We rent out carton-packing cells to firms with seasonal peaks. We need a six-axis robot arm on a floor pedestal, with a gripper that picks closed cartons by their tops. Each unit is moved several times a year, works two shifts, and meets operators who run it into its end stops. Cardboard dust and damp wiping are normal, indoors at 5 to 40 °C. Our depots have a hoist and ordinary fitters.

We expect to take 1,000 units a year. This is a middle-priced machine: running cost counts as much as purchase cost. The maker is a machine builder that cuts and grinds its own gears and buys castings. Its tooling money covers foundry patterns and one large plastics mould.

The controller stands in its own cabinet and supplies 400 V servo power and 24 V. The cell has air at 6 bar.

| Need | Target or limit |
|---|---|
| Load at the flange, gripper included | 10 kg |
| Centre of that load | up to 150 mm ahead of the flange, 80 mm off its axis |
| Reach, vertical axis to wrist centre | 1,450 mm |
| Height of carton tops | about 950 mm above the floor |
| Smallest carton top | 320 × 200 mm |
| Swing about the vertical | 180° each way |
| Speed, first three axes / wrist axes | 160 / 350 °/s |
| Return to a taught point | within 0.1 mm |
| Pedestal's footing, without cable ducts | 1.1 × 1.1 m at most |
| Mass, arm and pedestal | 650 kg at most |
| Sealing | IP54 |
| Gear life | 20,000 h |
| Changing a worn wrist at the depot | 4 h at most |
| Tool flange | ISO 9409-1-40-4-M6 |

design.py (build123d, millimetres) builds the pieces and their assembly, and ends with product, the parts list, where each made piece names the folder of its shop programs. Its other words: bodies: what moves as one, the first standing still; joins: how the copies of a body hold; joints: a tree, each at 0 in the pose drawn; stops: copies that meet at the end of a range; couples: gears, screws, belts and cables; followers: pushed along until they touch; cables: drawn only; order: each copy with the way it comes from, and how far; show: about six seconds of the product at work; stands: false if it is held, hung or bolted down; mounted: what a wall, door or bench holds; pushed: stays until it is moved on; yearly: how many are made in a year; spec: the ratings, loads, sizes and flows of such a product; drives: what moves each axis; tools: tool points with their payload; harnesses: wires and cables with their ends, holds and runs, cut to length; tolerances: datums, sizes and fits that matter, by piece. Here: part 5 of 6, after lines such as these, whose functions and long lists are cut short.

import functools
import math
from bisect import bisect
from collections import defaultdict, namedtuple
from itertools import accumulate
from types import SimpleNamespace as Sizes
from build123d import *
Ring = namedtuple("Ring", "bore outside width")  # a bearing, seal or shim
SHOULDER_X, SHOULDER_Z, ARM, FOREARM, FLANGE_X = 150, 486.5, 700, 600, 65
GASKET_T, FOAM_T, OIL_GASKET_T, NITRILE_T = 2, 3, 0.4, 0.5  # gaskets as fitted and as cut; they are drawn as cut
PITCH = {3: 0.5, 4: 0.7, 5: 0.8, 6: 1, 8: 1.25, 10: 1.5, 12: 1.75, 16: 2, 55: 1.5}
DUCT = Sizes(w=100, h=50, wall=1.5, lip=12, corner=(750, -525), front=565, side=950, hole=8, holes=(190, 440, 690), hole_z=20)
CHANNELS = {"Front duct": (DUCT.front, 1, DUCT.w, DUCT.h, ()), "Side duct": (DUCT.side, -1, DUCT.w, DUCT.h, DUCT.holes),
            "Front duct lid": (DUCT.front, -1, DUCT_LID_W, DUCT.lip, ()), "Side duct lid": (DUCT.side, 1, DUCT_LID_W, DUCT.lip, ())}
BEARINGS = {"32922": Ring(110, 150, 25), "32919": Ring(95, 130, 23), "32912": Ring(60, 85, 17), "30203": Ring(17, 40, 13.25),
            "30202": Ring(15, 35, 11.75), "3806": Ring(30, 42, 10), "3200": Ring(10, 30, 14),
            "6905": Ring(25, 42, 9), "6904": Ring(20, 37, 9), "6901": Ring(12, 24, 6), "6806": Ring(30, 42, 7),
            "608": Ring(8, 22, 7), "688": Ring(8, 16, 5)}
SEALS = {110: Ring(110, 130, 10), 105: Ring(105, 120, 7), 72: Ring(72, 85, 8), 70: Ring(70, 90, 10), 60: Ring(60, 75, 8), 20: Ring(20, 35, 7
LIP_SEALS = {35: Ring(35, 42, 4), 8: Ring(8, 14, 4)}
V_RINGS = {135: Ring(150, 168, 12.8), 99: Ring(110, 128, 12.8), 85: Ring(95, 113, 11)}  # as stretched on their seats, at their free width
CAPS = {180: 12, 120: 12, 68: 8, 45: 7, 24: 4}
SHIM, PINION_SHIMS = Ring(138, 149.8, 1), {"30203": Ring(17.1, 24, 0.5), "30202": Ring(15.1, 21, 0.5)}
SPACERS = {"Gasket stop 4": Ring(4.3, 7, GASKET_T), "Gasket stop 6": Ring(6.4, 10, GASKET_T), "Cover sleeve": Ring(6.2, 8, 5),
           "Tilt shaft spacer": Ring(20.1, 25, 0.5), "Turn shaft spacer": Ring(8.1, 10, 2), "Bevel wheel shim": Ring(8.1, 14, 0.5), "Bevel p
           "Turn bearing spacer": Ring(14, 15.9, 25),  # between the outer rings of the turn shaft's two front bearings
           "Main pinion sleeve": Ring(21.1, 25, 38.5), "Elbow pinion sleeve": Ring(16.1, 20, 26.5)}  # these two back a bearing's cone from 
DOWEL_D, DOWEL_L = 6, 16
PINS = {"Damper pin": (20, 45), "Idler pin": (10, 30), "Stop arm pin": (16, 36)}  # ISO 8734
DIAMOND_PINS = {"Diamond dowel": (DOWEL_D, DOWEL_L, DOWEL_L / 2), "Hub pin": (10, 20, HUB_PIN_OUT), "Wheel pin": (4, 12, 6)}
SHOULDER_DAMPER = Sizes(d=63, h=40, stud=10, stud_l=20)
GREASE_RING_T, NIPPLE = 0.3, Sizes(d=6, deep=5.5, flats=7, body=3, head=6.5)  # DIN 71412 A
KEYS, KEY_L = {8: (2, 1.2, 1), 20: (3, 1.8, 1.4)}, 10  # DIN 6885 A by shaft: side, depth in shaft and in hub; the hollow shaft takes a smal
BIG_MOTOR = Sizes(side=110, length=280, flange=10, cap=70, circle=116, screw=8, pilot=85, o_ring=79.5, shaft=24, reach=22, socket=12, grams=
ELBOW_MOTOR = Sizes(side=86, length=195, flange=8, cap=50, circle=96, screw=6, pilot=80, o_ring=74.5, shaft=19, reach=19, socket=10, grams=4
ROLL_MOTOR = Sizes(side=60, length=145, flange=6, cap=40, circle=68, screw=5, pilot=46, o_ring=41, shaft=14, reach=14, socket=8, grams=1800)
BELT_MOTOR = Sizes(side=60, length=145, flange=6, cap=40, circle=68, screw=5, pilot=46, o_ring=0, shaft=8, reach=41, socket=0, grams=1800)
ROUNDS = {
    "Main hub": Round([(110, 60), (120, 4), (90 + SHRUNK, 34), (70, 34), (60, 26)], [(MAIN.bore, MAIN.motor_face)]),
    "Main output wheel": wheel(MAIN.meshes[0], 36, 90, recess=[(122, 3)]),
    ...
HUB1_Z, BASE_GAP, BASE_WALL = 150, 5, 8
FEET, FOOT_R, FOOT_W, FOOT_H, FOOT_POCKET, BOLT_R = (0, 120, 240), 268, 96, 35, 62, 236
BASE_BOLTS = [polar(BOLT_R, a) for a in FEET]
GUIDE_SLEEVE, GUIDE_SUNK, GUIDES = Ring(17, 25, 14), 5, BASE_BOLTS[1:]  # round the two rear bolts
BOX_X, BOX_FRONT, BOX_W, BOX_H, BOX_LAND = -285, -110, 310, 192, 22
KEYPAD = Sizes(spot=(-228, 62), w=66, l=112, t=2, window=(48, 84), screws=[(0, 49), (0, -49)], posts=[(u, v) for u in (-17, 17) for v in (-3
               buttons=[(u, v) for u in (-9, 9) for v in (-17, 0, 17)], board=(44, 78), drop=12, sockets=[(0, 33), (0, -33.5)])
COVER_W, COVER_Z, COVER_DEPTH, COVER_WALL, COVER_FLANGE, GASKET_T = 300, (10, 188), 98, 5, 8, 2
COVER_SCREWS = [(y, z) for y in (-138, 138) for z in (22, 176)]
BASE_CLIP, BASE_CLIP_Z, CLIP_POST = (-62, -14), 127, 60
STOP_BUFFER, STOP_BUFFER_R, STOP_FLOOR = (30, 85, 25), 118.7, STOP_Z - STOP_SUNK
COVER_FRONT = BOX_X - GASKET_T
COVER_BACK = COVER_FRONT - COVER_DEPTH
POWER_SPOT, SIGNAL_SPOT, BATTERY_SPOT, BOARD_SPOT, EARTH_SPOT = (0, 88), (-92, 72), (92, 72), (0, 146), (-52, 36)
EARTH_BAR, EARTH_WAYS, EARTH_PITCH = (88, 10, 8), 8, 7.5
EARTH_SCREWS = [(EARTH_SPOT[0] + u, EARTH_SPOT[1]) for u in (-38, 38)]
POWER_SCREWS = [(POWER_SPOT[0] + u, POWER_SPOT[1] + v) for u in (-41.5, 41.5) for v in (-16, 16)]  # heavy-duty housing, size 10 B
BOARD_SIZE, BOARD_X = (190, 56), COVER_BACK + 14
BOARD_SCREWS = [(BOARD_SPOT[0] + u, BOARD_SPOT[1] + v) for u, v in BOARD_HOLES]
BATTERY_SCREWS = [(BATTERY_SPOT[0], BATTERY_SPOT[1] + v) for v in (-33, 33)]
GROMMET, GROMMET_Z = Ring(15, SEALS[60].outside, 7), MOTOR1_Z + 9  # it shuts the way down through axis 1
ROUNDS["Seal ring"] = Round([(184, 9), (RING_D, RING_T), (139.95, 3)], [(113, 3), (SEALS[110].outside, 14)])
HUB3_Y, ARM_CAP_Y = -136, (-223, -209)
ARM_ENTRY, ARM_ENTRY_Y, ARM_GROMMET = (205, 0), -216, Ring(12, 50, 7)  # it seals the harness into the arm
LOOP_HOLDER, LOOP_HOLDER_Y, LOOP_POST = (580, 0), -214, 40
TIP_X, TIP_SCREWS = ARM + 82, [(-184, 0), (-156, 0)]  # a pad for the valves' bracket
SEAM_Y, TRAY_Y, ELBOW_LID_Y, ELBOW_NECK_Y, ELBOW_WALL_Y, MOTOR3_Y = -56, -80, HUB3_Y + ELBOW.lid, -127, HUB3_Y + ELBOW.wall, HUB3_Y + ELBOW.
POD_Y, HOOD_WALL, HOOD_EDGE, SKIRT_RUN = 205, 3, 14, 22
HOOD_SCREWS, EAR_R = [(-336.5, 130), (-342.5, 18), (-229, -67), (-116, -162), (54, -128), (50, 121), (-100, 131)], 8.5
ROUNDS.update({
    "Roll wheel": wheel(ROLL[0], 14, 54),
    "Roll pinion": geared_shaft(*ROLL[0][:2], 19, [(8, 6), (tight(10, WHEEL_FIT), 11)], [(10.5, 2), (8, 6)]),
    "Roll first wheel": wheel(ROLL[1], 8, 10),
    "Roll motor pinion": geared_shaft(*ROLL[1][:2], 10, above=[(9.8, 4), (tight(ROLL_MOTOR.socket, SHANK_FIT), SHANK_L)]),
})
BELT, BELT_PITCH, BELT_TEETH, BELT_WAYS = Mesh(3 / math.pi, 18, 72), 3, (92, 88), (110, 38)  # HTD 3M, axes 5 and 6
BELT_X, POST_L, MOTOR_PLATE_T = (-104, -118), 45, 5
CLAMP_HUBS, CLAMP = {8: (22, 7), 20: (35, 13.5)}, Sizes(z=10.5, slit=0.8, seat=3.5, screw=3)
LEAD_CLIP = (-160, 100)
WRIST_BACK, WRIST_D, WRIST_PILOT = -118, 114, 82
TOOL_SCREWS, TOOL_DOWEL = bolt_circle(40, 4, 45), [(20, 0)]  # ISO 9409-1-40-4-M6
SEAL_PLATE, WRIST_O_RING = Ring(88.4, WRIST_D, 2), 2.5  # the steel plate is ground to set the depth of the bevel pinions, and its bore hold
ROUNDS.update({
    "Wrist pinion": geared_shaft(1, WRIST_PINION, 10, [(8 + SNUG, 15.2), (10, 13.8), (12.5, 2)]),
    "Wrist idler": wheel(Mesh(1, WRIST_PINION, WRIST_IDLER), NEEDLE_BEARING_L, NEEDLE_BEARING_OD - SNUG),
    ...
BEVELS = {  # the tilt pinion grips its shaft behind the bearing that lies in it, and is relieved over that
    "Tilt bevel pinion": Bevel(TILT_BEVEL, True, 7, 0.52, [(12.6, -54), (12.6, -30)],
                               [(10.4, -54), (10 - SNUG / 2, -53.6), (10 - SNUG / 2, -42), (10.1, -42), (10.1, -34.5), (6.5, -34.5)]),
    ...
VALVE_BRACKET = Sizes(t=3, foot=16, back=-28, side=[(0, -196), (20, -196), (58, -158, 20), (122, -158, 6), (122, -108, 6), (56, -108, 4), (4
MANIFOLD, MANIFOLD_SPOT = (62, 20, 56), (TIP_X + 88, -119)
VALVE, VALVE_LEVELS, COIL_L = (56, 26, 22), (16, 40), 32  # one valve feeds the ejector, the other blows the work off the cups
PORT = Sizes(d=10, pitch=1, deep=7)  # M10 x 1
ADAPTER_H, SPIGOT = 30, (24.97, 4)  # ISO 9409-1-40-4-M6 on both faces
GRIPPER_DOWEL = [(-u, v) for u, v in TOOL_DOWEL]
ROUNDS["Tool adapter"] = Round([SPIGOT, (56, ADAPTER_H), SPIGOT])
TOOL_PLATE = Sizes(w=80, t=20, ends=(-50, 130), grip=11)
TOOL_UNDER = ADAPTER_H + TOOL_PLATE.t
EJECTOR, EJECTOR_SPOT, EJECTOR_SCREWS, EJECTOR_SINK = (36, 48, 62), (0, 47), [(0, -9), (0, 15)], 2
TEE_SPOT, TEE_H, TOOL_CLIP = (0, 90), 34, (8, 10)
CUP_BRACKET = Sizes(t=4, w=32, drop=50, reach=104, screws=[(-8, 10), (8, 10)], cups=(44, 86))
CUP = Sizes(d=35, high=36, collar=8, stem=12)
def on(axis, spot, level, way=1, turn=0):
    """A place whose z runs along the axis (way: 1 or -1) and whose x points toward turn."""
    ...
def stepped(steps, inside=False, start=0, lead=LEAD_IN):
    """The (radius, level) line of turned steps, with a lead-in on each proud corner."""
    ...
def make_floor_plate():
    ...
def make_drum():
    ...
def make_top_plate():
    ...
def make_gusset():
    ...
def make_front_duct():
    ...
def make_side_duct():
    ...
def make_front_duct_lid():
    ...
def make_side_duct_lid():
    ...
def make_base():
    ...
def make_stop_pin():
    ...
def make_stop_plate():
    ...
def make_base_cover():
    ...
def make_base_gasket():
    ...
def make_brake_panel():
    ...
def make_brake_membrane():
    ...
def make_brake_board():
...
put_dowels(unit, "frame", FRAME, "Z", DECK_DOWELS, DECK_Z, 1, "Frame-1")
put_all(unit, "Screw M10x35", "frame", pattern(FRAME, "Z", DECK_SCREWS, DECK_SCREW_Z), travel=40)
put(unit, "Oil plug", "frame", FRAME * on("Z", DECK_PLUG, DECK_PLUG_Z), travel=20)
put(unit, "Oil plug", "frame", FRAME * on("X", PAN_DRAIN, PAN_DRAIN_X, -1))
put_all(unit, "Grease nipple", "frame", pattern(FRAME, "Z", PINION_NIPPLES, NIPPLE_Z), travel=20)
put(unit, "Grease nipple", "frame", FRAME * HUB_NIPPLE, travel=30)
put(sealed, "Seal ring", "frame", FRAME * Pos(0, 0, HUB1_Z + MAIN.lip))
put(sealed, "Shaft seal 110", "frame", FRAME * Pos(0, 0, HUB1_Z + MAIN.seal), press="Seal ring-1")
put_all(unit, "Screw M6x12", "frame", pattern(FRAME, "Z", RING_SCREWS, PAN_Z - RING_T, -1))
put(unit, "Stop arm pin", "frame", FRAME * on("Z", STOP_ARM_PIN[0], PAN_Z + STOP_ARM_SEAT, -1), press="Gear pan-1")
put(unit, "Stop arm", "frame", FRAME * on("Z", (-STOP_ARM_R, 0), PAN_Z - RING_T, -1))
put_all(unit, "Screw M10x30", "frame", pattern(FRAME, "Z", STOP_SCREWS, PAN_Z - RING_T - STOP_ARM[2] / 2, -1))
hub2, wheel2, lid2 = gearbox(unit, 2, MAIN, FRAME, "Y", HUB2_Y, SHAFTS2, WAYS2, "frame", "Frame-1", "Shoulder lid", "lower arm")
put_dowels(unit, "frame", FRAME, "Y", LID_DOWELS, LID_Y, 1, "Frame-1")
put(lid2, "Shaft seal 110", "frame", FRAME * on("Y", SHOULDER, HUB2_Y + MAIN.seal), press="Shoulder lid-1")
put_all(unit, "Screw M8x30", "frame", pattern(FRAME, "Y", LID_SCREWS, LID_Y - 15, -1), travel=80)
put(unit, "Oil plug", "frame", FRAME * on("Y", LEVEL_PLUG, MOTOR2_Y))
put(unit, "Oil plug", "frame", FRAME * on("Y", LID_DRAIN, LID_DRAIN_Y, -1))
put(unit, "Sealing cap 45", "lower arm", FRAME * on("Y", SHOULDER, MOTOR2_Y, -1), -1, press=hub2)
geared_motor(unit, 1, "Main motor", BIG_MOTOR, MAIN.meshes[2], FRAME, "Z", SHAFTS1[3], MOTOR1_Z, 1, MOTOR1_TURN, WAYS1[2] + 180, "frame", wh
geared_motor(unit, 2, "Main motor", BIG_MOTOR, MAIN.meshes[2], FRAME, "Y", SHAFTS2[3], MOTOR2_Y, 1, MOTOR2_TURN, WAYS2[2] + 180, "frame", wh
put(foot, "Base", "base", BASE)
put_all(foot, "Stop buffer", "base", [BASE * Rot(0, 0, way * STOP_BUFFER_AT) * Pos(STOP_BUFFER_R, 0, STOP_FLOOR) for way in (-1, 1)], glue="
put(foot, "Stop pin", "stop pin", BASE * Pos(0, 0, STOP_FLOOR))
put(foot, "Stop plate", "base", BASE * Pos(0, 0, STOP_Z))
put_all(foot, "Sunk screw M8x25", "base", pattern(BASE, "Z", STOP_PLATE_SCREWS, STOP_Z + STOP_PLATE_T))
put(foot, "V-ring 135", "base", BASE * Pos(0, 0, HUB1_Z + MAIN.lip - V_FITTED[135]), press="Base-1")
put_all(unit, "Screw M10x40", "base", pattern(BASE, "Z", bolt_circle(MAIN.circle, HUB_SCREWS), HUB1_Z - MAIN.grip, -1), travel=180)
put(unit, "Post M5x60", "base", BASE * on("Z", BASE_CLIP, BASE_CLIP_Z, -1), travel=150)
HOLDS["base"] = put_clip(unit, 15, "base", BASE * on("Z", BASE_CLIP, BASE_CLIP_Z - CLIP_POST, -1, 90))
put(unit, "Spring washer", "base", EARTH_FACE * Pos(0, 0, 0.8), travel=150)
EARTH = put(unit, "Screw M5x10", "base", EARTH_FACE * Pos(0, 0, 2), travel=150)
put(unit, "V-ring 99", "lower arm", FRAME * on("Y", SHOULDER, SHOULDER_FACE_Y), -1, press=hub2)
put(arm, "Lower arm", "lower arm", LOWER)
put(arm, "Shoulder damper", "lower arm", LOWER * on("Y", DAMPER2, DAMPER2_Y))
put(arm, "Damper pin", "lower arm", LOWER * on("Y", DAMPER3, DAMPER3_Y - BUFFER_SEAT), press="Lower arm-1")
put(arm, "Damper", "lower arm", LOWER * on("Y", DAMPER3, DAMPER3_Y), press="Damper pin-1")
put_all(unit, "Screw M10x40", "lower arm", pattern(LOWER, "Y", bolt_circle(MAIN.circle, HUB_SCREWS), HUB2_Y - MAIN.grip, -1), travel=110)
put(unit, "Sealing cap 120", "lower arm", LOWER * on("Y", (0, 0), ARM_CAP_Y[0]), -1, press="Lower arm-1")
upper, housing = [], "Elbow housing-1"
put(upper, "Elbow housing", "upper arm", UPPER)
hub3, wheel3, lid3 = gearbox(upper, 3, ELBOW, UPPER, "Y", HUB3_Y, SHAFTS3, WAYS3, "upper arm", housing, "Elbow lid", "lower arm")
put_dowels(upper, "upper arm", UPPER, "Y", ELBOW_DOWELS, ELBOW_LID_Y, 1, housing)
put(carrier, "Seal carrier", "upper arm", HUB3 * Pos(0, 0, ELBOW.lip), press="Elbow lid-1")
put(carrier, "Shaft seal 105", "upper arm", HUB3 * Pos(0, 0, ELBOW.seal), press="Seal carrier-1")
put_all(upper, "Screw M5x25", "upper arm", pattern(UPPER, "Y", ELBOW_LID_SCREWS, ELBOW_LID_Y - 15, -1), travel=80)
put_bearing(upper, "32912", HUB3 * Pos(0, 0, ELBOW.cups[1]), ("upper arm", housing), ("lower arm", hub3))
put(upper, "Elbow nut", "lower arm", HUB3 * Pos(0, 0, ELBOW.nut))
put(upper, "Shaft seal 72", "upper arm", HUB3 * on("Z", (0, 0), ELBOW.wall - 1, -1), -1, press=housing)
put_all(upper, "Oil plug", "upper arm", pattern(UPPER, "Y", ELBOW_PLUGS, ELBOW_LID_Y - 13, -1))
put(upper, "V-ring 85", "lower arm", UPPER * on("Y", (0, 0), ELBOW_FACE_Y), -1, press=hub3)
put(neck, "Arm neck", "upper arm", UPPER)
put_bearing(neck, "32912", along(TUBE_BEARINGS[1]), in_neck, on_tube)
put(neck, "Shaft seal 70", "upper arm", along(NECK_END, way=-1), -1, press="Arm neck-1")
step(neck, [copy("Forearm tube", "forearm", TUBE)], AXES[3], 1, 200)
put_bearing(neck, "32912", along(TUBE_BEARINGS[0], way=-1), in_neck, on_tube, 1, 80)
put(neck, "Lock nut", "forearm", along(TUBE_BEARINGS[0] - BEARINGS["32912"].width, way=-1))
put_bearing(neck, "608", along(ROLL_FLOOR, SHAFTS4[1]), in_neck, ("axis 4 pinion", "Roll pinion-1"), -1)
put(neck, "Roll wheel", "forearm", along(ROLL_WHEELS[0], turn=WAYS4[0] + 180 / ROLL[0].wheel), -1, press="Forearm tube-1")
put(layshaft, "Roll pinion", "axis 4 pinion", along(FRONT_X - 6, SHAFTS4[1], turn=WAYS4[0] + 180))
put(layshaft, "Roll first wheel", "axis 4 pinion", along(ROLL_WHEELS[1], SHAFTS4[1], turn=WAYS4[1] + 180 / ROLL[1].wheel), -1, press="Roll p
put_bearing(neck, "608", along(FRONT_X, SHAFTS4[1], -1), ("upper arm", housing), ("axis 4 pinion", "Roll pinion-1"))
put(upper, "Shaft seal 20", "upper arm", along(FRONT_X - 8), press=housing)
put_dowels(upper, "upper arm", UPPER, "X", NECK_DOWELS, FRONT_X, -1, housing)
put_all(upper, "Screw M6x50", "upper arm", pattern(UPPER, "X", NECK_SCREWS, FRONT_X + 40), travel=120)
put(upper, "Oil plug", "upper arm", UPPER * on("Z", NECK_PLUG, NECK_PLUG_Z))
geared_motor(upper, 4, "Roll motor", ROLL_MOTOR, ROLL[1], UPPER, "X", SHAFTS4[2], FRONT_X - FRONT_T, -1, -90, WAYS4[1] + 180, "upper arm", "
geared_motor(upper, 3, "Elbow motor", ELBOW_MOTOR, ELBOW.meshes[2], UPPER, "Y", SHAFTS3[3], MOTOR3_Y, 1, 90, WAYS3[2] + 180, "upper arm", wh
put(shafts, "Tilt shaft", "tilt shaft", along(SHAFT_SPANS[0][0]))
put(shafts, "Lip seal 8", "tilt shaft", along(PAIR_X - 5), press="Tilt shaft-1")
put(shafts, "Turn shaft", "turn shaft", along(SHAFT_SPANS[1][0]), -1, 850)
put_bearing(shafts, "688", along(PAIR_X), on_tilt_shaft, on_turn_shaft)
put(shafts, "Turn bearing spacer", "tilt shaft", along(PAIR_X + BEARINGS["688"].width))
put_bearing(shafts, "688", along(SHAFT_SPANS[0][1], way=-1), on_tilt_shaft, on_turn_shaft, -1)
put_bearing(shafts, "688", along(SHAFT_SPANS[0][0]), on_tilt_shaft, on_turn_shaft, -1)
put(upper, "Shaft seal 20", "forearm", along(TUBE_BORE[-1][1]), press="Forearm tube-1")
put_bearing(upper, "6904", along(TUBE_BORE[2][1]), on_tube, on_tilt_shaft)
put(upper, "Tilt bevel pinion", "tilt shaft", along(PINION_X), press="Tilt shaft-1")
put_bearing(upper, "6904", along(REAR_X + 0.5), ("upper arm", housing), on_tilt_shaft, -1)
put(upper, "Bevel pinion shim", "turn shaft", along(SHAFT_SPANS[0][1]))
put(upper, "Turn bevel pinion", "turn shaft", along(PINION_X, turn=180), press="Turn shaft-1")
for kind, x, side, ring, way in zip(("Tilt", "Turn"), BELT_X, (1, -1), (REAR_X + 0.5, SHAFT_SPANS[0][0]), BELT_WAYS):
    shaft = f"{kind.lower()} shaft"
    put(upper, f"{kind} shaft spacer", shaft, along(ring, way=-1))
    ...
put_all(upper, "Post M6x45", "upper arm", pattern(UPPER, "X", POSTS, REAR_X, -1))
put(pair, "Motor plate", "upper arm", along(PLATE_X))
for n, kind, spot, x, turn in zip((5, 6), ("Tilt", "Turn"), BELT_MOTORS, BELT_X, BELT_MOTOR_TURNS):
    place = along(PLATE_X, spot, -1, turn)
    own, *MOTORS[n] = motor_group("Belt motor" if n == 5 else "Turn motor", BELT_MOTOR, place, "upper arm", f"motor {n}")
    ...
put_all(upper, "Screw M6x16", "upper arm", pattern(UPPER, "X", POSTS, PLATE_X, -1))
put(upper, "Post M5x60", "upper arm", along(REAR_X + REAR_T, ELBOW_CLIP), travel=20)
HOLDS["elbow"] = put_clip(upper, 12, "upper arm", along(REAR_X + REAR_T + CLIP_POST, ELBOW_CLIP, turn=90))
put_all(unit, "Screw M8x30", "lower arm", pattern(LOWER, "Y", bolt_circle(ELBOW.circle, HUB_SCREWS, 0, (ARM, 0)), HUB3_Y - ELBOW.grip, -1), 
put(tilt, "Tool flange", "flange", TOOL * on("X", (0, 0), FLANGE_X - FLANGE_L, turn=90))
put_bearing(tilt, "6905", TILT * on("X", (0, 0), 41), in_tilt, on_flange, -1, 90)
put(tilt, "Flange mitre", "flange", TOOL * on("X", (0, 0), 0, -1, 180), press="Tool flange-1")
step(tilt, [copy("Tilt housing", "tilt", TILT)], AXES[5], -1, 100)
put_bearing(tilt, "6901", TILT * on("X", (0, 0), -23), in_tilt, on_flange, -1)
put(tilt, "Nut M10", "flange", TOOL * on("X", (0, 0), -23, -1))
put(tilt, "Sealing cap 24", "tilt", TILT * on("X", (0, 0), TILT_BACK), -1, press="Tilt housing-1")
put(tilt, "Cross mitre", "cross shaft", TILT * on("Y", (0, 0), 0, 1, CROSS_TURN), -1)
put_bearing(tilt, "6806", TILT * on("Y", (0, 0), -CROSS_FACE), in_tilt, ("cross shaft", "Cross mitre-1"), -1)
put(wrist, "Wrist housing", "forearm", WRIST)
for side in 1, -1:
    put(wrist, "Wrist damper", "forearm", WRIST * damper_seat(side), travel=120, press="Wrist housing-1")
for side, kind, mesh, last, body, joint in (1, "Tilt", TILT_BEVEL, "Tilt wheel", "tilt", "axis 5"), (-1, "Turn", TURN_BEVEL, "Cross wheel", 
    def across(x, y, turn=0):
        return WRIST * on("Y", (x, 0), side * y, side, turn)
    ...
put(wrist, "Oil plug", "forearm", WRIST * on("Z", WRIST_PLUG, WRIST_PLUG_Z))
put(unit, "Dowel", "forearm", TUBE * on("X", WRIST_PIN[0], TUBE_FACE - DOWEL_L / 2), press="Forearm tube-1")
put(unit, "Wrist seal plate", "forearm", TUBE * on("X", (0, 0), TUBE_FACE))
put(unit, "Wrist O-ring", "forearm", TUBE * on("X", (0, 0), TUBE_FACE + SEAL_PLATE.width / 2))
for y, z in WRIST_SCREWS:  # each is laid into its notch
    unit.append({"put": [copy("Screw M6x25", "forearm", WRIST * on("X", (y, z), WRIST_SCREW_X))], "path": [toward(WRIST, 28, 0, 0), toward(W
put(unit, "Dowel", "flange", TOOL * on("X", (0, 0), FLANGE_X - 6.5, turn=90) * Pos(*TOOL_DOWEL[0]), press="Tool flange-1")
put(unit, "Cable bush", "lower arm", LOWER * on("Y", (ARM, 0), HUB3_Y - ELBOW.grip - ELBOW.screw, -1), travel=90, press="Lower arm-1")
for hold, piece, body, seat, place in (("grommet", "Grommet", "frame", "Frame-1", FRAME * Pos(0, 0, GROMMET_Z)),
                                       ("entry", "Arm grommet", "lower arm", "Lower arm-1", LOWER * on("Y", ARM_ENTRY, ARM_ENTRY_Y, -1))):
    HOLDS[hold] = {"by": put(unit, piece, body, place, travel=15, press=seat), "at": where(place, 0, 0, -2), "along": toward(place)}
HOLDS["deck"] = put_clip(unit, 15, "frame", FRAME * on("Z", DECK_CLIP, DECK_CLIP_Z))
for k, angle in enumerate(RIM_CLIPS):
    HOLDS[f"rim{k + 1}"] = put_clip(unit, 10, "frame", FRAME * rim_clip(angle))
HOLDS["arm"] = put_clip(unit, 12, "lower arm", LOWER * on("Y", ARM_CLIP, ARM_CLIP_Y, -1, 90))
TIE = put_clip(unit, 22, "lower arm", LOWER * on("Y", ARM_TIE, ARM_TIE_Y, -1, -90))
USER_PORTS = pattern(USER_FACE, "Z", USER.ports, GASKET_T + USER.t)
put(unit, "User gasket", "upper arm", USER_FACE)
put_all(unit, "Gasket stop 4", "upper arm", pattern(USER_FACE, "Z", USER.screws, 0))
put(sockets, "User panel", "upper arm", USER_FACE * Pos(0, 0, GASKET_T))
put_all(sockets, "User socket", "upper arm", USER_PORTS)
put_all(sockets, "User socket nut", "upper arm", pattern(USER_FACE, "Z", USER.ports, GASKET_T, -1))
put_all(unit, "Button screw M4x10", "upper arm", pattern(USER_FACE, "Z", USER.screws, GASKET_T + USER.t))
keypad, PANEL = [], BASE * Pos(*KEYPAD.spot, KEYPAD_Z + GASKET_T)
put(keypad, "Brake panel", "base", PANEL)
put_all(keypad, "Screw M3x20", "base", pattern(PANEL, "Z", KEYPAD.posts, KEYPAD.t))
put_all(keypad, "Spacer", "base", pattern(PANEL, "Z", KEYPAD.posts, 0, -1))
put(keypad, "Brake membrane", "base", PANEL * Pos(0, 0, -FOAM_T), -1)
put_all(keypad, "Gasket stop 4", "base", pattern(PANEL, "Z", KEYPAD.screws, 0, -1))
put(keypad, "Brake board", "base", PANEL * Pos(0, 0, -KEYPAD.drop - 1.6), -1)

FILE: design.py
put_all(keypad, "Nut M3", "base", pattern(PANEL, "Z", KEYPAD.posts, -KEYPAD.drop - 1.6, -1))
put_group(unit, "brake release unit", keypad, BASE, 1, 40)
put_all(unit, "Button screw M4x10", "base", pattern(PANEL, "Z", KEYPAD.screws, KEYPAD.t), travel=20)


def rear(spot, level, way=-1):
    return BASE * on("X", spot, level, way)


back = []
put(back, "Base cover", "base", BASE)
put(back, "Measurement board", "base", rear(BOARD_SPOT, BOARD_X, 1), 1, 100)
put_all(back, "Screw M3x8", "base", pattern(BASE, "X", BOARD_SCREWS, BOARD_X + 1.6), travel=100)
put(back, "Battery", "base", rear(BATTERY_SPOT, BOARD_X, 1), 1, 100)
put_all(back, "Screw M3x8", "base", pattern(BASE, "X", BATTERY_SCREWS, BOARD_X + 2), travel=100)
put(back, "Earth bar", "base", rear(EARTH_SPOT, BOARD_X, 1), 1, 100)
put_all(back, "Spring washer", "base", pattern(BASE, "X", EARTH_SCREWS, BOARD_X + EARTH_BAR[2]), travel=100)
put_all(back, "Screw M5x16", "base", pattern(BASE, "X", EARTH_SCREWS, BOARD_X + EARTH_BAR[2] + 1.2), travel=100)
put(back, "Power socket", "base", rear(POWER_SPOT, COVER_BACK))
put_all(back, "Button screw M4x10", "base", pattern(BASE, "X", POWER_SCREWS, COVER_BACK - 4, -1))
put(back, "Signal socket", "base", rear(SIGNAL_SPOT, COVER_BACK))
put(back, "Socket nut", "base", rear(SIGNAL_SPOT, COVER_BACK + COVER_WALL, 1), 1, 100)
put(unit, "Base gasket", "base", rear((0, 0), BOX_X - FOAM_T, 1), -1)
put_all(unit, "Gasket stop 6", "base", pattern(BASE, "X", COVER_SCREWS, BOX_X, -1))
put_group(unit, "base cover with its board", back, rear((0, 0), 0), 1, 60)
put_all(unit, "Screw M6x20", "base", pattern(BASE, "X", COVER_SCREWS, COVER_FRONT - COVER_FLANGE, -1), travel=120)
put(unit, "Sealing cap 68", "lower arm", LOWER * on("Y", (ARM, 0), ARM_CAP_Y[1]), -1, press="Lower arm-1")
step(unit, [copy("Foam tape", "upper arm", UPPER, glue=housing)], AXES[2], 1, 280)
put(unit, "Elbow gasket", "upper arm", UPPER * on("Y", (0, 0), SEAM_Y + FOAM_T, -1), -1, 280)
put_all(unit, "Cover sleeve", "upper arm", pattern(UPPER, "Y", HOOD_SCREWS, SEAM_Y), travel=280)
step(unit, [copy("Elbow cover", "upper arm", UPPER)], AXES[2], 1, 280)
put_all(unit, "Washer M6", "upper arm", pattern(UPPER, "Y", HOOD_SCREWS, SEAM_Y + GASKET_T + HOOD_WALL), travel=280)
put_all(unit, "Button screw M6x16", "upper arm", pattern(UPPER, "Y", HOOD_SCREWS, SEAM_Y + GASKET_T + HOOD_WALL + 1.6), travel=280)
put(unit, "Sealing cap 180", "base", BASE * Pos(0, 0, BASE_GAP + 1), -1, press="Base-1")

# The arm is bolted to the pedestal, and the floor cables are plugged in.
put_group(ORDER, "arm", unit, BASE)
put_round(ORDER, "Washer M16", "base", pattern(BASE, "Z", BASE_BOLTS, FOOT_H), BASE * Pos(0, 0, FOOT_H), 20)
put_round(ORDER, "Bolt M16x60", "base", pattern(BASE, "Z", BASE_BOLTS, FOOT_H + 3), BASE * Pos(0, 0, FOOT_H + 3), 62)
put(ORDER, "Power plug", "base", rear(POWER_SPOT, COVER_BACK - 26))
put(ORDER, "Signal plug", "base", rear(SIGNAL_SPOT, COVER_BACK - 16))
for piece in "Front duct", "Side duct":
    put(ORDER, piece + " lid", "base", PLACES[piece][0] * on("Z", (0, 0), DUCT.h + DUCT.wall, -1), -1, 20, rests=piece + "-1")

# The cell's builder adds the valves, the holders of the hoses, and the gripper.
valves, MANIFOLD_PLACE = [], LOWER * Pos(*MANIFOLD_SPOT, VALVE_BRACKET.back + VALVE_BRACKET.t)

VALVE_PLACES = [MANIFOLD_PLACE * Pos(0, -MANIFOLD[1] / 2, level) for level in VALVE_LEVELS]
put(ORDER, "Valve bracket", "lower arm", LOWER * Pos(TIP_X, 0, VALVE_BRACKET.back), -1)
put_all(ORDER, "Screw M6x12", "lower arm", pattern(LOWER, "X", TIP_SCREWS, TIP_X + VALVE_BRACKET.t))
valves.append({"put": [copy("Valve manifold", "lower arm", MANIFOLD_PLACE), *(copy(piece, "lower arm", place) for piece in ("Solenoid valve", "Valve coil") for place in VALVE_PLACES)]})
put_all(valves, "Screw M3x30", "lower arm", [MANIFOLD_PLACE * seat * Pos(0, 0, VALVE[1]) for seat in VALVE_SEATS])
for piece, place in zip(("Straight fitting", "Supply fitting"), VALVE_PLACES):
    put(valves, piece, "lower arm", place * VALVE_OUTLET)
for piece, place in zip(("Blanking plug", "Silencer"), VALVE_PLACES):  # the blow-off valve's exhaust is plugged, so that it shuts off the vacuum side at rest
    put(valves, piece, "lower arm", place * VALVE_EXHAUST)
put(valves, "Elbow fitting", "lower arm", MANIFOLD_PLACE * MANIFOLD_INLET)
put_group(ORDER, "valves with their fittings", valves, MANIFOLD_PLACE, 1, 80)
put_all(ORDER, "Screw M5x10", "lower arm", [MANIFOLD_PLACE * foot * Pos(0, 0, VALVE_BRACKET.t) for foot in MANIFOLD_FEET], travel=30)
put(ORDER, "User plug", "upper arm", USER_PORTS[0] * Pos(0, 0, 3) * Rot(0, 0, 15), travel=30)
put(ORDER, "Dust cap", "upper arm", USER_PORTS[1] * Pos(0, 0, 3), travel=30)
LEAD_HOLD = put_clip(ORDER, 8, "upper arm", UPPER * on("Y", LEAD_CLIP, TRAY_Y, -1, 135))
put(ORDER, "Post M5x40", "lower arm", LOWER * on("Y", LOOP_HOLDER, LOOP_HOLDER_Y, -1))
LOOP_HOLD = put_clip(ORDER, 15, "lower arm", LOWER * on("Y", LOOP_HOLDER, LOOP_HOLDER_Y - LOOP_POST, -1, 90))
gripper, GRIPPER = [], TOOL * on("X", (0, 0), FLANGE_X, turn=-90)
EJECTOR_PLACE, TEE = GRIPPER * Pos(*EJECTOR_SPOT, TOOL_UNDER), GRIPPER * on("Z", TEE_SPOT, ADAPTER_H, -1, 35)
put(gripper, "Tool plate", "flange", GRIPPER * Pos(0, 0, ADAPTER_H))
put(gripper, "Dowel", "flange", GRIPPER * Pos(*GRIPPER_DOWEL[0], ADAPTER_H - DOWEL_L / 2), -1, press="Tool plate-1")
put(gripper, "Ejector", "flange", EJECTOR_PLACE)
put_all(gripper, "Screw M5x25", "flange", [EJECTOR_PLACE * foot * Pos(0, 0, TOOL_PLATE.t - EJECTOR_SINK) for foot in EJECTOR_FEET])
put(gripper, "Tool adapter", "flange", GRIPPER * Pos(0, 0, -SPIGOT[1]), -1)
put(gripper, "Vacuum switch", "flange", GRIPPER * Pos(*TEE_SPOT, TOOL_UNDER))
put(gripper, "Brass tee", "flange", TEE)
for place in [EJECTOR_PLACE * port for port in (*EJECTOR_VACUUM, EJECTOR_GAUGE)] + [TEE * port for port in TEE_PORTS]:
    put(gripper, "Tool fitting", "flange", place, travel=20)
put(gripper, "Supply fitting", "flange", EJECTOR_PLACE * EJECTOR_INLET)
TOOL_HOLD = put_clip(gripper, 8, "flange", GRIPPER * Pos(0, 0, ADAPTER_H) * on("Y", TOOL_CLIP, TOOL_PLATE.ends[1]))
for turn in 0, 180:
    cups, place = [], GRIPPER * Rot(0, 0, turn) * on("Z", (TOOL_PLATE.w / 2, 0), ADAPTER_H + CUP_BRACKET.drop, -1)
    spots = [(u, 0) for u in CUP_BRACKET.cups]
    put(cups, "Cup bracket", "flange", place)
    for seat in pattern(place, "Z", spots, 0, -1):
        step(cups, [copy("Cup holder", "flange", seat), copy("Suction cup", "flange", seat * Pos(0, 0, CUP.collar))], seat)
    put_all(cups, "Cup nut", "flange", pattern(place, "Z", spots, CUP_BRACKET.t))
    put_all(cups, "Cup fitting", "flange", [place * on("Z", spot, CUP.stem, turn=110 if turn else -110) for spot in spots])
    put_group(gripper, f"cup bracket {turn // 180 + 1} with its cups", cups, place * on("X", (0, 0), 0), 1, 40)
    put_all(gripper, "Screw M5x16", "flange", pattern(place, "X", [(y, CUP_BRACKET.drop - z) for y, z in CUP_BRACKET.screws], CUP_BRACKET.t), travel=25)
put_group(ORDER, "gripper", gripper, GRIPPER, 1, 60)
put_all(ORDER, "Screw M6x50", "flange", pattern(GRIPPER, "Z", TOOL_SCREWS, ADAPTER_H + TOOL_PLATE.grip), travel=100)


def copies(piece, shape):
    return [place * shape for place in PLACES[piece]]


if __name__ == "__main__":
    assembly = Compound(children=[
        *copies("Floor plate", make_floor_plate()),  # Floor plate
        *copies("Drum", make_drum()),  # Drum
        *copies("Gusset", make_gusset()),  # Gusset
        *copies("Top plate", make_top_plate()),  # Top plate
        *copies("Front duct", make_front_duct()),  # Front duct
        *copies("Side duct", make_side_duct()),  # Side duct
        *copies("Frame", make_frame()),  # Frame
        *copies("Main hub", make_main_hub()),  # Main hub
        *copies("Main output pinion", make_main_output_pinion()),  # Main output pinion
        *copies("Main middle pinion", make_main_middle_pinion()),  # Main middle pinion
        *copies("Main output wheel", make_main_output_wheel()),  # Main output wheel
        *copies("Main middle wheel", make_main_middle_wheel()),  # Main middle wheel
        *copies("Main first wheel", make_main_first_wheel()),  # Main first wheel
        *copies("Bearing shim", make_bearing_shim()),  # Bearing shim
        *copies("Gear pan", make_gear_pan()),  # Gear pan
        *copies("Seal ring", make_seal_ring()),  # Seal ring
        *copies("Stop arm", make_stop_arm()),  # Stop arm
        *copies("Shoulder lid", make_shoulder_lid()),  # Shoulder lid
        *copies("Main motor pinion", make_main_motor_pinion()),  # Main motor pinion
        *copies("Base", make_base()),  # Base
        *copies("Stop pin", make_stop_pin()),  # Stop pin
        *copies("Lower arm", make_lower_arm()),  # Lower arm
        *copies("Elbow housing", make_elbow_housing()),  # Elbow housing
        *copies("Elbow hub", make_elbow_hub()),  # Elbow hub
        *copies("Elbow output pinion", make_elbow_output_pinion()),  # Elbow output pinion
        *copies("Elbow middle pinion", make_elbow_middle_pinion()),  # Elbow middle pinion
        *copies("Elbow output wheel", make_elbow_output_wheel()),  # Elbow output wheel
        *copies("Elbow middle wheel", make_elbow_middle_wheel()),  # Elbow middle wheel
        *copies("Elbow first wheel", make_elbow_first_wheel()),  # Elbow first wheel
        *copies("Elbow lid", make_elbow_lid()),  # Elbow lid
        *copies("Arm neck", make_arm_neck()),  # Arm neck
        *copies("Forearm tube", make_forearm_tube()),  # Forearm tube
        *copies("Roll wheel", make_roll_wheel()),  # Roll wheel
        *copies("Roll pinion", make_roll_pinion()),  # Roll pinion
        *copies("Roll first wheel", make_roll_first_wheel()),  # Roll first wheel
        *copies("Roll motor pinion", make_roll_motor_pinion()),  # Roll motor pinion
        *copies("Elbow motor pinion", make_elbow_motor_pinion()),  # Elbow motor pinion
        *copies("Tilt shaft", make_tilt_shaft()),  # Tilt shaft
        *copies("Turn shaft", make_turn_shaft()),  # Turn shaft
        *copies("Motor plate", make_motor_plate()),  # Motor plate
        *copies("Tool flange", make_tool_flange()),  # Tool flange
        *copies("Tilt housing", make_tilt_housing()),  # Tilt housing
        *copies("Wrist housing", make_wrist_housing()),  # Wrist housing
        *copies("Wrist pinion", make_wrist_pinion()),  # Wrist pinion
        *copies("Wrist idler", make_wrist_idler()),  # Wrist idler
        *copies("Tilt wheel", make_tilt_wheel()),  # Tilt wheel
        *copies("Wrist cover", make_wrist_cover()),  # Wrist cover
        *copies("Cross wheel", make_cross_wheel()),  # Cross wheel
        *copies("Wrist seal plate", make_wrist_seal_plate()),  # Wrist seal plate
        *copies("Brake panel", make_brake_panel()),  # Brake panel
        *copies("Brake board", make_brake_board()),  # Brake board
        *copies("Base cover", make_base_cover()),  # Base cover
        *copies("Measurement board", make_measurement_board()),  # Measurement board
        *copies("Base gasket", make_base_gasket()),  # Base gasket
        *copies("Elbow gasket", make_elbow_gasket()),  # Elbow gasket
        *copies("Elbow cover", make_elbow_cover()),  # Elbow cover
        *copies("User gasket", make_user_gasket()),  # User gasket
        *copies("User panel", make_user_panel()),  # User panel
        *copies("Tilt sleeve", make_tilt_sleeve()),  # Tilt sleeve
        *copies("Cross sleeve", make_cross_sleeve()),  # Cross sleeve
        *copies("Bearing retainer", make_bearing_retainer()),  # Bearing retainer
        *copies("Wrist gasket", make_wrist_gasket()),  # Wrist gasket
        *copies("Brake membrane", make_brake_membrane()),  # Brake membrane
        *copies("Elbow nut", make_elbow_nut()),  # Elbow nut
        *copies("Seal carrier", make_seal_carrier()),  # Seal carrier
        *copies("Stop plate", make_stop_plate()),  # Stop plate
        *copies("Nut plate", make_nut_plate()),  # Nut plate
        *copies("Tilt bevel pinion", make_tilt_bevel_pinion()),  # Tilt bevel pinion
        *copies("Tilt bevel wheel", make_tilt_bevel_wheel()),  # Tilt bevel wheel
        *copies("Turn bevel pinion", make_turn_bevel_pinion()),  # Turn bevel pinion
        *copies("Turn bevel wheel", make_turn_bevel_wheel()),  # Turn bevel wheel
        *copies("Cross mitre", make_cross_mitre()),  # Cross mitre
        *copies("Flange mitre", make_flange_mitre()),  # Flange mitre
        *copies("Front duct lid", make_front_duct_lid()),  # Front duct lid
        *copies("Side duct lid", make_side_duct_lid()),  # Side duct lid
        *copies("Valve bracket", make_valve_bracket()),  # Valve bracket
        *copies("Tool adapter", make_tool_adapter()),  # Tool adapter
        *copies("Tool plate", make_tool_plate()),  # Tool plate
        *copies("Cup bracket", make_cup_bracket()),  # Cup bracket
        *copies("Anchor stud", pin(16, 58)),  # Anchor stud
        *copies("Arm grommet", grommet(ARM_GROMMET)),  # Arm grommet
        *copies("Battery", battery()),  # Battery
        *copies("Bearing 30202 inner", bearing_ring("30202", outer=False)),  # Bearing 30202 inner
        *copies("Bearing 30202 outer", bearing_ring("30202", outer=True)),  # Bearing 30202 outer
        *copies("Bearing 30203 inner", bearing_ring("30203", outer=False)),  # Bearing 30203 inner
        *copies("Bearing 30203 outer", bearing_ring("30203", outer=True)),  # Bearing 30203 outer
        *copies("Bearing 3200 inner", bearing_ring("3200", outer=False)),  # Bearing 3200 inner
        *copies("Bearing 3200 outer", bearing_ring("3200", outer=True)),  # Bearing 3200 outer
        *copies("Bearing 32912 inner", bearing_ring("32912", outer=False)),  # Bearing 32912 inner
        *copies("Bearing 32912 outer", bearing_ring("32912", outer=True)),  # Bearing 32912 outer
        *copies("Bearing 32919 inner", bearing_ring("32919", outer=False)),  # Bearing 32919 inner
        *copies("Bearing 32919 outer", bearing_ring("32919", outer=True)),  # Bearing 32919 outer
        *copies("Bearing 32922 inner", bearing_ring("32922", outer=False)),  # Bearing 32922 inner
        *copies("Bearing 32922 outer", bearing_ring("32922", outer=True)),  # Bearing 32922 outer
        *copies("Bearing 3806 inner", bearing_ring("3806", outer=False)),  # Bearing 3806 inner
        *copies("Bearing 3806 outer", bearing_ring("3806", outer=True)),  # Bearing 3806 outer
        *copies("Bearing 608 inner", bearing_ring("608", outer=False)),  # Bearing 608 inner
        *copies("Bearing 608 outer", bearing_ring("608", outer=True)),  # Bearing 608 outer
        *copies("Bearing 6806 inner", bearing_ring("6806", outer=False)),  # Bearing 6806 inner
        *copies("Bearing 6806 outer", bearing_ring("6806", outer=True)),  # Bearing 6806 outer
        *copies("Bearing 688 inner", bearing_ring("688", outer=False)),  # Bearing 688 inner
        *copies("Bearing 688 outer", bearing_ring("688", outer=True)),  # Bearing 688 outer
        *copies("Bearing 6901 inner", bearing_ring("6901", outer=False)),  # Bearing 6901 inner
        *copies("Bearing 6901 outer", bearing_ring("6901", outer=True)),  # Bearing 6901 outer
        *copies("Bearing 6904 inner", bearing_ring("6904", outer=False)),  # Bearing 6904 inner
        *copies("Bearing 6904 outer", bearing_ring("6904", outer=True)),  # Bearing 6904 outer
        *copies("Bearing 6905 inner", bearing_ring("6905", outer=False)),  # Bearing 6905 inner
        *copies("Bearing 6905 outer", bearing_ring("6905", outer=True)),  # Bearing 6905 outer
        *copies("Bearing HK1010 needles", make_needle_bearing_needles()),  # Bearing HK1010 needles
        *copies("Bearing HK1010 cup", make_needle_bearing_cup()),  # Bearing HK1010 cup
        *copies("Belt motor brake", motor_brake(BELT_MOTOR)),  # Belt motor brake
        *copies("Belt motor resolver", motor_resolver(BELT_MOTOR)),  # Belt motor resolver
        *copies("Belt motor rotor", motor_rotor(BELT_MOTOR)),  # Belt motor rotor
        *copies("Belt motor", motor_case(BELT_MOTOR)),  # Belt motor
        *copies("Bevel pinion shim", washer(SPACERS["Bevel pinion shim"])),  # Bevel pinion shim
        *copies("Bevel wheel shim", washer(SPACERS["Bevel wheel shim"])),  # Bevel wheel shim
        *copies("Bolt M16x60", hexagon(24, 10, (16, 60))),  # Bolt M16x60
        *copies("Button screw M4x10", screw(4, 10, button=True)),  # Button screw M4x10
        *copies("Button screw M6x16", screw(6, 16, button=True)),  # Button screw M6x16
        *copies("Cable bush", cable_bush()),  # Cable bush
        *copies("Clip 10", p_clip(10)),  # Clip 10
        *copies("Clip 12", p_clip(12)),  # Clip 12
        *copies("Clip 15", p_clip(15)),  # Clip 15
        *copies("Clip 22", p_clip(22)),  # Clip 22
        *copies("Cover sleeve", washer(SPACERS["Cover sleeve"])),  # Cover sleeve
        *copies("Damper pin", pin(*PINS["Damper pin"])),  # Damper pin
        *copies("Damper", buffer()),  # Damper
        *copies("Diamond dowel", diamond_pin(*DIAMOND_PINS["Diamond dowel"])),  # Diamond dowel
        *copies("Dowel", pin(DOWEL_D, DOWEL_L)),  # Dowel
        *copies("Dust cap", revolved([(6, 0), (8, 0), (8, 11, 2), (0, 11), (0, 8), (6, 8)])),  # Dust cap
        *copies("Earth bar", earth_bar()),  # Earth bar
        *copies("Elbow motor O-ring", motor_o_ring(ELBOW_MOTOR)),  # Elbow motor O-ring
        *copies("Elbow motor brake", motor_brake(ELBOW_MOTOR)),  # Elbow motor brake
        *copies("Elbow motor resolver", motor_resolver(ELBOW_MOTOR)),  # Elbow motor resolver
        *copies("Elbow motor rotor", motor_rotor(ELBOW_MOTOR)),  # Elbow motor rotor
        *copies("Elbow motor", motor_case(ELBOW_MOTOR)),  # Elbow motor
        *copies("Elbow pinion sleeve", washer(SPACERS["Elbow pinion sleeve"])),  # Elbow pinion sleeve
        *copies("Foam tape", foam_tape()),  # Foam tape
        *copies("Gasket stop 4", washer(SPACERS["Gasket stop 4"])),  # Gasket stop 4
        *copies("Gasket stop 6", washer(SPACERS["Gasket stop 6"])),  # Gasket stop 6
        *copies("Grease nipple", grease_nipple()),  # Grease nipple
        *copies("Grease ring 30203", grease_ring("30203")),  # Grease ring 30203
        *copies("Grease ring 32912", grease_ring("32912")),  # Grease ring 32912
        *copies("Grommet", grommet(GROMMET)),  # Grommet
        *copies("Guide sleeve", guide_sleeve()),  # Guide sleeve
        *copies("Hub pin", diamond_pin(*DIAMOND_PINS["Hub pin"])),  # Hub pin
        *copies("Idler pin", pin(*PINS["Idler pin"])),  # Idler pin

        *copies("Lip seal 35", lip_seal(LIP_SEALS[35])),  # Lip seal 35
        *copies("Lip seal 8", lip_seal(LIP_SEALS[8])),  # Lip seal 8
        *copies("Lock nut", lock_nut()),  # Lock nut
        *copies("Main motor O-ring", motor_o_ring(BIG_MOTOR)),  # Main motor O-ring
        *copies("Main motor brake", motor_brake(BIG_MOTOR)),  # Main motor brake
        *copies("Main motor resolver", motor_resolver(BIG_MOTOR)),  # Main motor resolver
        *copies("Main motor rotor", motor_rotor(BIG_MOTOR)),  # Main motor rotor
        *copies("Main motor", motor_case(BIG_MOTOR)),  # Main motor
        *copies("Main pinion sleeve", washer(SPACERS["Main pinion sleeve"])),  # Main pinion sleeve
        *copies("Motor pulley", pulley(*PULLEYS["Motor pulley"])),  # Motor pulley
        *copies("Nut M10", hexagon(16, 5, hole=(10, 5))),  # Nut M10
        *copies("Nut M16", hexagon(24, 14.8, hole=(16, 15))),  # Nut M16
        *copies("Nut M3", hexagon(5.5, 2.4, hole=(3, 3))),  # Nut M3
        *copies("Oil plug", oil_plug()),  # Oil plug
        *copies("Post M5x60", hexagon(8, CLIP_POST, (5, 8), (5, 12))),  # Post M5x60
        *copies("Post M6x45", hexagon(10, POST_L, (6, 10), (6, 14))),  # Post M6x45
        *copies("Power plug", power_plug()),  # Power plug
        *copies("Power socket", power_socket()),  # Power socket
        *copies("Roll motor O-ring", motor_o_ring(ROLL_MOTOR)),  # Roll motor O-ring
        *copies("Roll motor brake", motor_brake(ROLL_MOTOR)),  # Roll motor brake
        *copies("Roll motor resolver", motor_resolver(ROLL_MOTOR)),  # Roll motor resolver
        *copies("Roll motor rotor", motor_rotor(ROLL_MOTOR)),  # Roll motor rotor
        *copies("Roll motor", motor_case(ROLL_MOTOR)),  # Roll motor
        *copies("Screw M10x35", screw(10, 35)),  # Screw M10x35
        *copies("Screw M10x30", screw(10, 30)),  # Screw M10x30
        *copies("Screw M10x40", screw(10, 40)),  # Screw M10x40
        *copies("Screw M3x10", screw(3, 10)),  # Screw M3x10
        *copies("Screw M3x20", screw(3, 20)),  # Screw M3x20
        *copies("Screw M3x30", screw(3, 30)),  # Screw M3x30
        *copies("Screw M3x8", screw(3, 8)),  # Screw M3x8
        *copies("Screw M5x10", screw(5, 10)),  # Screw M5x10
        *copies("Screw M5x16", screw(5, 16)),  # Screw M5x16
        *copies("Screw M5x25", screw(5, 25)),  # Screw M5x25
        *copies("Screw M6x12", screw(6, 12)),  # Screw M6x12
        *copies("Screw M6x16", screw(6, 16)),  # Screw M6x16
        *copies("Screw M6x20", screw(6, 20)),  # Screw M6x20
        *copies("Screw M6x25", screw(6, 25)),  # Screw M6x25
        *copies("Screw M6x30", screw(6, 30)),  # Screw M6x30
        *copies("Screw M6x50", screw(6, 50)),  # Screw M6x50
        *copies("Screw M8x25", screw(8, 25)),  # Screw M8x25
        *copies("Screw M8x30", screw(8, 30)),  # Screw M8x30
        *copies("Sealing cap 120", sealing_cap(120)),  # Sealing cap 120
        *copies("Sealing cap 180", sealing_cap(180)),  # Sealing cap 180
        *copies("Sealing cap 24", sealing_cap(24)),  # Sealing cap 24
        *copies("Sealing cap 45", sealing_cap(45)),  # Sealing cap 45
        *copies("Sealing cap 68", sealing_cap(68)),  # Sealing cap 68
        *copies("Shaft seal 105", shaft_seal(SEALS[105])),  # Shaft seal 105
        *copies("Shaft seal 110", shaft_seal(SEALS[110])),  # Shaft seal 110
        *copies("Shaft seal 20", shaft_seal(SEALS[20])),  # Shaft seal 20
        *copies("Shaft seal 60", shaft_seal(SEALS[60])),  # Shaft seal 60
        *copies("Shaft seal 70", shaft_seal(SEALS[70])),  # Shaft seal 70
        *copies("Shaft seal 72", shaft_seal(SEALS[72])),  # Shaft seal 72
        *copies("Shim 30202", washer(PINION_SHIMS["30202"])),  # Shim 30202
        *copies("Shim 30203", washer(PINION_SHIMS["30203"])),  # Shim 30203
        *copies("Shoulder damper", shoulder_damper()),  # Shoulder damper
        *copies("Signal plug", revolved([(0, 0), *stepped([(28, 22), (24, 30), (18, 8)]), (0, 60)])),  # Signal plug
        *copies("Signal socket", hexagon(25, 16, (20, 12))),  # Signal socket
        *copies("Socket nut", hexagon(24, 4, hole=(20, 4))),  # Socket nut
        *copies("Spacer", washer(Ring(3.2, 6, KEYPAD.drop))),  # Spacer
        *copies("Spring washer", washer(Ring(5.1, 9.2, 1.2))),  # Spring washer
        *copies("Stop arm pin", pin(*PINS["Stop arm pin"])),  # Stop arm pin
        *copies("Stop buffer", block(STOP_BUFFER)),  # Stop buffer
        *copies("Sunk screw M3x8", sunk_screw(3, 8)),  # Sunk screw M3x8
        *copies("Sunk screw M8x25", sunk_screw(8, 25)),  # Sunk screw M8x25
        *copies("Tilt belt", belt(BELT_TEETH[0])),  # Tilt belt
        *copies("Tilt key", parallel_key(PULLEYS["Tilt pulley"][1])),  # Tilt key
        *copies("Tilt pulley", pulley(*PULLEYS["Tilt pulley"])),  # Tilt pulley
        *copies("Tilt shaft spacer", washer(SPACERS["Tilt shaft spacer"])),  # Tilt shaft spacer
        *copies("Turn belt", belt(BELT_TEETH[1])),  # Turn belt
        *copies("Turn key", parallel_key(PULLEYS["Turn pulley"][1])),  # Turn key
        *copies("Turn motor brake", motor_brake(BELT_MOTOR)),  # Turn motor brake
        *copies("Turn motor resolver", motor_resolver(BELT_MOTOR)),  # Turn motor resolver
        *copies("Turn motor rotor", motor_rotor(BELT_MOTOR)),  # Turn motor rotor
        *copies("Turn motor", motor_case(BELT_MOTOR)),  # Turn motor
        *copies("Turn pulley", pulley(*PULLEYS["Turn pulley"])),  # Turn pulley
        *copies("Turn bearing spacer", washer(SPACERS["Turn bearing spacer"])),  # Turn bearing spacer
        *copies("Turn shaft spacer", washer(SPACERS["Turn shaft spacer"])),  # Turn shaft spacer
        *copies("V-ring 135", v_ring(135)),  # V-ring 135
        *copies("V-ring 85", v_ring(85)),  # V-ring 85
        *copies("V-ring 99", v_ring(99)),  # V-ring 99
        *copies("Washer M16", washer(Ring(17, 30, 3))),  # Washer M16
        *copies("Washer M6", washer(Ring(6.4, 12, 1.6))),  # Washer M6
        *copies("Wheel pin", diamond_pin(*DIAMOND_PINS["Wheel pin"])),  # Wheel pin
        *copies("Wrist O-ring", o_ring(WRIST_PILOT + WRIST_O_RING, WRIST_O_RING)),  # Wrist O-ring
        *copies("Wrist damper", wrist_damper()),  # Wrist damper
        *copies("Clip 8", p_clip(8)),  # Clip 8
        *copies("Post M5x40", hexagon(8, LOOP_POST, (5, 8), (5, 12))),  # Post M5x40
        *copies("User socket", user_socket()),  # User socket
        *copies("User socket nut", hexagon(19, 3, hole=(16, 3))),  # User socket nut
        *copies("User plug", user_plug()),  # User plug
        *copies("Valve manifold", manifold()),  # Valve manifold
        *copies("Solenoid valve", solenoid_valve()),  # Solenoid valve
        *copies("Valve coil", valve_coil()),  # Valve coil
        *copies("Straight fitting", straight_fitting()),  # Straight fitting
        *copies("Supply fitting", straight_fitting()),  # Supply fitting
        *copies("Elbow fitting", elbow_fitting()),  # Elbow fitting
        *copies("Silencer", silencer()),  # Silencer
        *copies("Blanking plug", blanking_plug()),  # Blanking plug
        *copies("Ejector", ejector()),  # Ejector
        *copies("Vacuum switch", vacuum_switch()),  # Vacuum switch
        *copies("Brass tee", brass_tee()),  # Brass tee
        *copies("Tool fitting", straight_fitting()),  # Tool fitting
        *copies("Cup holder", cup_holder()),  # Cup holder
        *copies("Suction cup", suction_cup()),  # Suction cup
        *copies("Cup nut", hexagon(14, 4, hole=(PORT.d, 4))),  # Cup nut
        *copies("Cup fitting", elbow_fitting(5)),  # Cup fitting
    ])

# ================================================================ pieces
WHITE, GREY, BLACK = "#e4e2da paint", "#d0cfc7 paint", "#222428 paint"
IRON, ALLOY, STEEL, GEAR_STEEL = "cast iron", "aluminium A356", "mild steel S235", "case-hardening steel 16MnCr5"
MADE = [(STEEL, GREY, ["Floor plate", "Drum", "Top plate", "Gusset"]),
        (STEEL, "zinc steel", [*CHANNELS, "Motor plate", "Nut plate", "Bearing retainer", "Wrist seal plate", "Seal carrier", "Valve bracket"]),
        (IRON, WHITE, ["Base", "Frame", "Gear pan", "Shoulder lid", "Lower arm", "Elbow lid", "Forearm tube", "Wrist housing"]),
        (ALLOY, WHITE, ["Elbow housing", "Arm neck", "Wrist cover"]), (ALLOY, BLACK, ["Base cover"]),
        ("aluminium 6061-T6", "aluminium", ["Tool adapter"]), ("aluminium 6061-T6", "black anodised aluminium", ["Tool plate"]), ("aluminium 5052-H32", "aluminium", ["Cup bracket"]),
        (STEEL, WHITE, ["Seal ring"]), (STEEL, BLACK, ["Brake panel", "User panel"]), ("steel C45", WHITE, ["Tilt housing", "Stop arm"]),
        ("alloy steel 42CrMo4", "zinc steel", ["Stop pin"]), ("bearing steel 100Cr6", "ground steel", ["Tilt sleeve", "Cross sleeve"]),
        ("alloy steel 42CrMo4", "ground steel", ["Main hub", "Elbow hub", "Elbow nut", "Tool flange"]), ("hardened shaft steel", "ground steel", ["Tilt shaft", "Turn shaft"]),
        (GEAR_STEEL, "ground steel", [name for name, size in ROUNDS.items() if size.teeth] + list(BEVELS)),
        ("structural steel S355", WHITE, ["Stop plate"]), ("steel DC01", "ground steel", ["Bearing shim"]), ("ABS", "#e4e2da plastic", ["Elbow cover"]),
        ("rubber NBR", "black rubber", ["Wrist gasket"]),
        ("foam", "black rubber", ["Base gasket", "User gasket", "Brake membrane"]), ("foam", "#b8b6b0 rubber", ["Elbow gasket"]),  # closed-cell EPDM with a skin
        ("FR4", "green", ["Measurement board", "Brake board"])]
PIECES = {name: {"folder": name.lower().replace(" ", "_"), "material": material, "finish": finish} for material, finish, names in MADE for name in names}


def thread(male, d, start, end, pitch=None):
    start, end = ([0, 0, p] if not isinstance(p, list) else p for p in (start, end))
    return {"male": male, "d": d, "pitch": pitch or PITCH[d], "from": start, "to": end}


def buy(piece, name, material, finish, grams, **more):
    PIECES[piece] = {"bought": name, "material": material, "finish": finish, "grams": round(grams, 2), **more}


def ring_grams(size, density):
    return math.pi / 4 * (size.outside ** 2 - size.bore ** 2) * size.width * density / 1000


for piece in PLACES:
    kind, _, size = piece.rpartition(" ")
    standard = {"Screw": "ISO4762", "Button screw": "ISO7380", "Sunk screw": "ISO10642", "Bolt": "ISO4017", "Washer": "ISO7089", "Nut": "ISO4035" if size == "M10" else "ISO4032"}
    if kind in standard and piece not in PIECES:
        PIECES[piece] = {"bought": f"{standard[kind]} {size}", "finish": WHITE if piece in ("Screw M10x35", "Sunk screw M8x25") else "blackened steel" if kind == "Screw" else "zinc steel"}
PIECES["Dowel"] = {"bought": f"ISO2338 {DOWEL_D}x{DOWEL_L}"}
for code, size in BEARINGS.items():
    kind = "single-row taper roller" if tapered(code) else "double-row angular contact ball" if code[0] == "3" else "sealed ball"
    for ring, density in zip(("outer", "inner"), (1.9, 3.9) if tapered(code) else (3.9, 1.7)):
        buy(f"Bearing {code} {ring}", f"{kind} bearing {code}, {size.bore} x {size.outside} x {size.width}", "bearing steel 100Cr6", "ground steel", ring_grams(size, density))
for part, steel, grams in ("cup", "case-hardened sheet steel", 2.25), ("needles", "bearing steel 100Cr6 needles in a steel cage", 1.84):
    buy(f"Bearing HK1010 {part}", "drawn cup needle bearing HK1010, 10 x 14 x 10", steel, "bright steel", grams)
for d, size in SEALS.items():
    buy(f"Shaft seal {d}", f"rotary shaft seal {d} x {size.outside} x {size.width}, type A, nbr", "rubber NBR", "black rubber", ring_grams(size, 1.8))
for d, size in LIP_SEALS.items():
    buy(f"Lip seal {d}", f"narrow lip seal G {d} x {size.outside} x {size.width}, nbr", "rubber NBR", "black rubber", ring_grams(size, 1.8))
for piece, size in {**SPACERS, **{f"Shim {code}": size for code, size in PINION_SHIMS.items()}}.items():
    buy(piece, f"{'shim' if size.width < 1 else 'spacer'} ring {size.bore} x {size.outside} x {size.width}, steel", "steel", "steel", ring_grams(size, 7.85))
for piece, (d, length) in PINS.items():
    buy(piece, f"hardened dowel pin {d} m6 x {length}, steel, ISO 8734", "hardened steel, 60 HRC", "ground steel", ring_grams(Ring(0, d, length), 7.85))
for piece, (d, length, head) in DIAMOND_PINS.items():
    buy(piece, f"hardened dowel pin {d} m6 x {length} with a diamond head {d} g6 x {head:g}, steel", "hardened steel, 60 HRC", "ground steel", 0.8 * ring_grams(Ring(0, d, length), 7.85))
for d, size in V_RINGS.items():
    buy(f"V-ring {d}", f"V-ring seal {d} x {size.width}", "rubber FKM" if d == 85 else "rubber NBR", "black rubber", ring_grams(size, 0.6))
for d, width in CAPS.items():
    buy(f"Sealing cap {d}", f"sealing cap VK {d} x {width}, rubber on steel", "rubber NBR", WHITE, d * d / 130)
for piece, motor, rating, holds in (("Main motor", BIG_MOTOR, "2.5 kW, 8 N m", 18), ("Elbow motor", ELBOW_MOTOR, "0.9 kW, 2.6 N m", 5), ("Roll motor", ROLL_MOTOR, "0.3 kW, 0.8 N m", 1.3),
                                    ("Belt motor", BELT_MOTOR, "0.3 kW, 0.8 N m", 1), ("Turn motor", BELT_MOTOR, "0.25 kW, 0.6 N m", 0.4)):
    for part, share in ("", 0.66), (" rotor", 0.2), (" brake", 0.11), (" resolver", 0.03):
        buy(piece + part, f"AC servo motor 400 V {rating}, with resolver and 24 V spring brake of {holds} N m", "steel", "steel" if part else WHITE if motor is BIG_MOTOR else BLACK, share * motor.grams)
    if motor.o_ring:
        buy(piece + " O-ring", f"O-ring {motor.o_ring} x 3, nitrile", "rubber NBR", "black rubber", motor.o_ring / 36)

for piece, (teeth, bore) in PULLEYS.items():
    hub, offset_x = CLAMP_HUBS[bore]
    ends = [where(clamp_screw(bore), 0, 0, -CLAMP.seat - past) for past in (CLAMP.slit / 2, math.sqrt(hub ** 2 / 4 - offset_x ** 2))]
    buy(piece, f"timing pulley HTD 3M, {teeth} teeth, 9 mm belt, clamp hub, bore {bore} with keyway", "aluminium 6061", "aluminium", teeth ** 2 / 42 + 4, threads=[thread(False, CLAMP.screw, *ends)])
for kind in "Tilt", "Turn":
    side = KEYS[PULLEYS[f"{kind} pulley"][1]][0]
    buy(f"{kind} key", f"parallel key DIN6885 A {side} x {side} x {KEY_L}, steel C45", "steel C45", "bright steel", 0.0075 * side * side * KEY_L)
for kind, teeth in zip(("Tilt", "Turn"), BELT_TEETH):
    buy(f"{kind} belt", f"timing belt round-tooth 3 mm, 9 wide, endless, {teeth * BELT_PITCH} long, {teeth} teeth", "rubber", "black rubber", 5.5, flexible=True)
for d in 8, 10, 12, 15, 22:
    buy(f"Clip {d}", f"rubber-lined steel cable clip {d} mm, for M5", "zinc steel", "zinc steel", 0.6 * d)
for length in CLIP_POST, LOOP_POST:
    buy(f"Post M5x{length}", f"male-female hexagon standoff M5 x {length} + 8, steel", "steel", "zinc steel", 0.42 * length, threads=[thread(True, 5, 0, -8), thread(False, 5, length, length - 12)])
buy("Post M6x45", "male-female hexagon standoff M6 x 45 + 10, steel", "steel", "zinc steel", 30, threads=[thread(True, 6, 0, -10), thread(False, 6, POST_L, POST_L - 14)])
buy("Damper", "polyurethane hollow buffer 40 x 20 x 22", "TPU", "#d8d4c8 rubber", 25)
buy("Wrist damper", "polyurethane push-in bumper 10 x 3, for a 5 mm hole", "TPU", "#d8d4c8 rubber", 0.4)
buy("Shoulder damper", "solid polyurethane buffer 63 x 40, 70 Shore D, with a steel stud M10 x 20", "TPU", "#d8d4c8 rubber", 175, threads=[thread(True, SHOULDER_DAMPER.stud, 0, -SHOULDER_DAMPER.stud_l)])
buy("Stop buffer", "polyurethane buffer block {} x {} x {}, 70 Shore D".format(*STOP_BUFFER), "TPU", "#d8d4c8 rubber", 76)
buy("Grease nipple", "grease nipple DIN71412 A M6, steel", "steel", "zinc steel", 3, threads=[thread(True, NIPPLE.d, 0, -NIPPLE.deep)])
for code, grams in ("30203", 3), ("32912", 8):
    buy(f"Grease ring {code}", f"sheet steel grease-retaining ring {code} AV", "steel", "zinc steel", grams)
for piece, size in ("Grommet", GROMMET), ("Arm grommet", ARM_GROMMET):
    buy(piece, f"slit rubber cable grommet for a {size.outside} mm hole and a {size.bore} mm cable", "rubber NBR", "#d8d4c8 rubber", ring_grams(size, 1.7))
buy("Cable bush", "flanged cable bush for a 38 mm hole, polyamide", "PA66", "black plastic", 12)
buy("Wrist O-ring", f"O-ring {WRIST_PILOT} x {WRIST_O_RING}, nitrile", "rubber NBR", "black rubber", 1.6)
buy("Guide sleeve", "hardened guide sleeve 17 x 25 x 14, for M16", "hardened steel, 60 HRC", "ground steel", ring_grams(GUIDE_SLEEVE, 7.85))
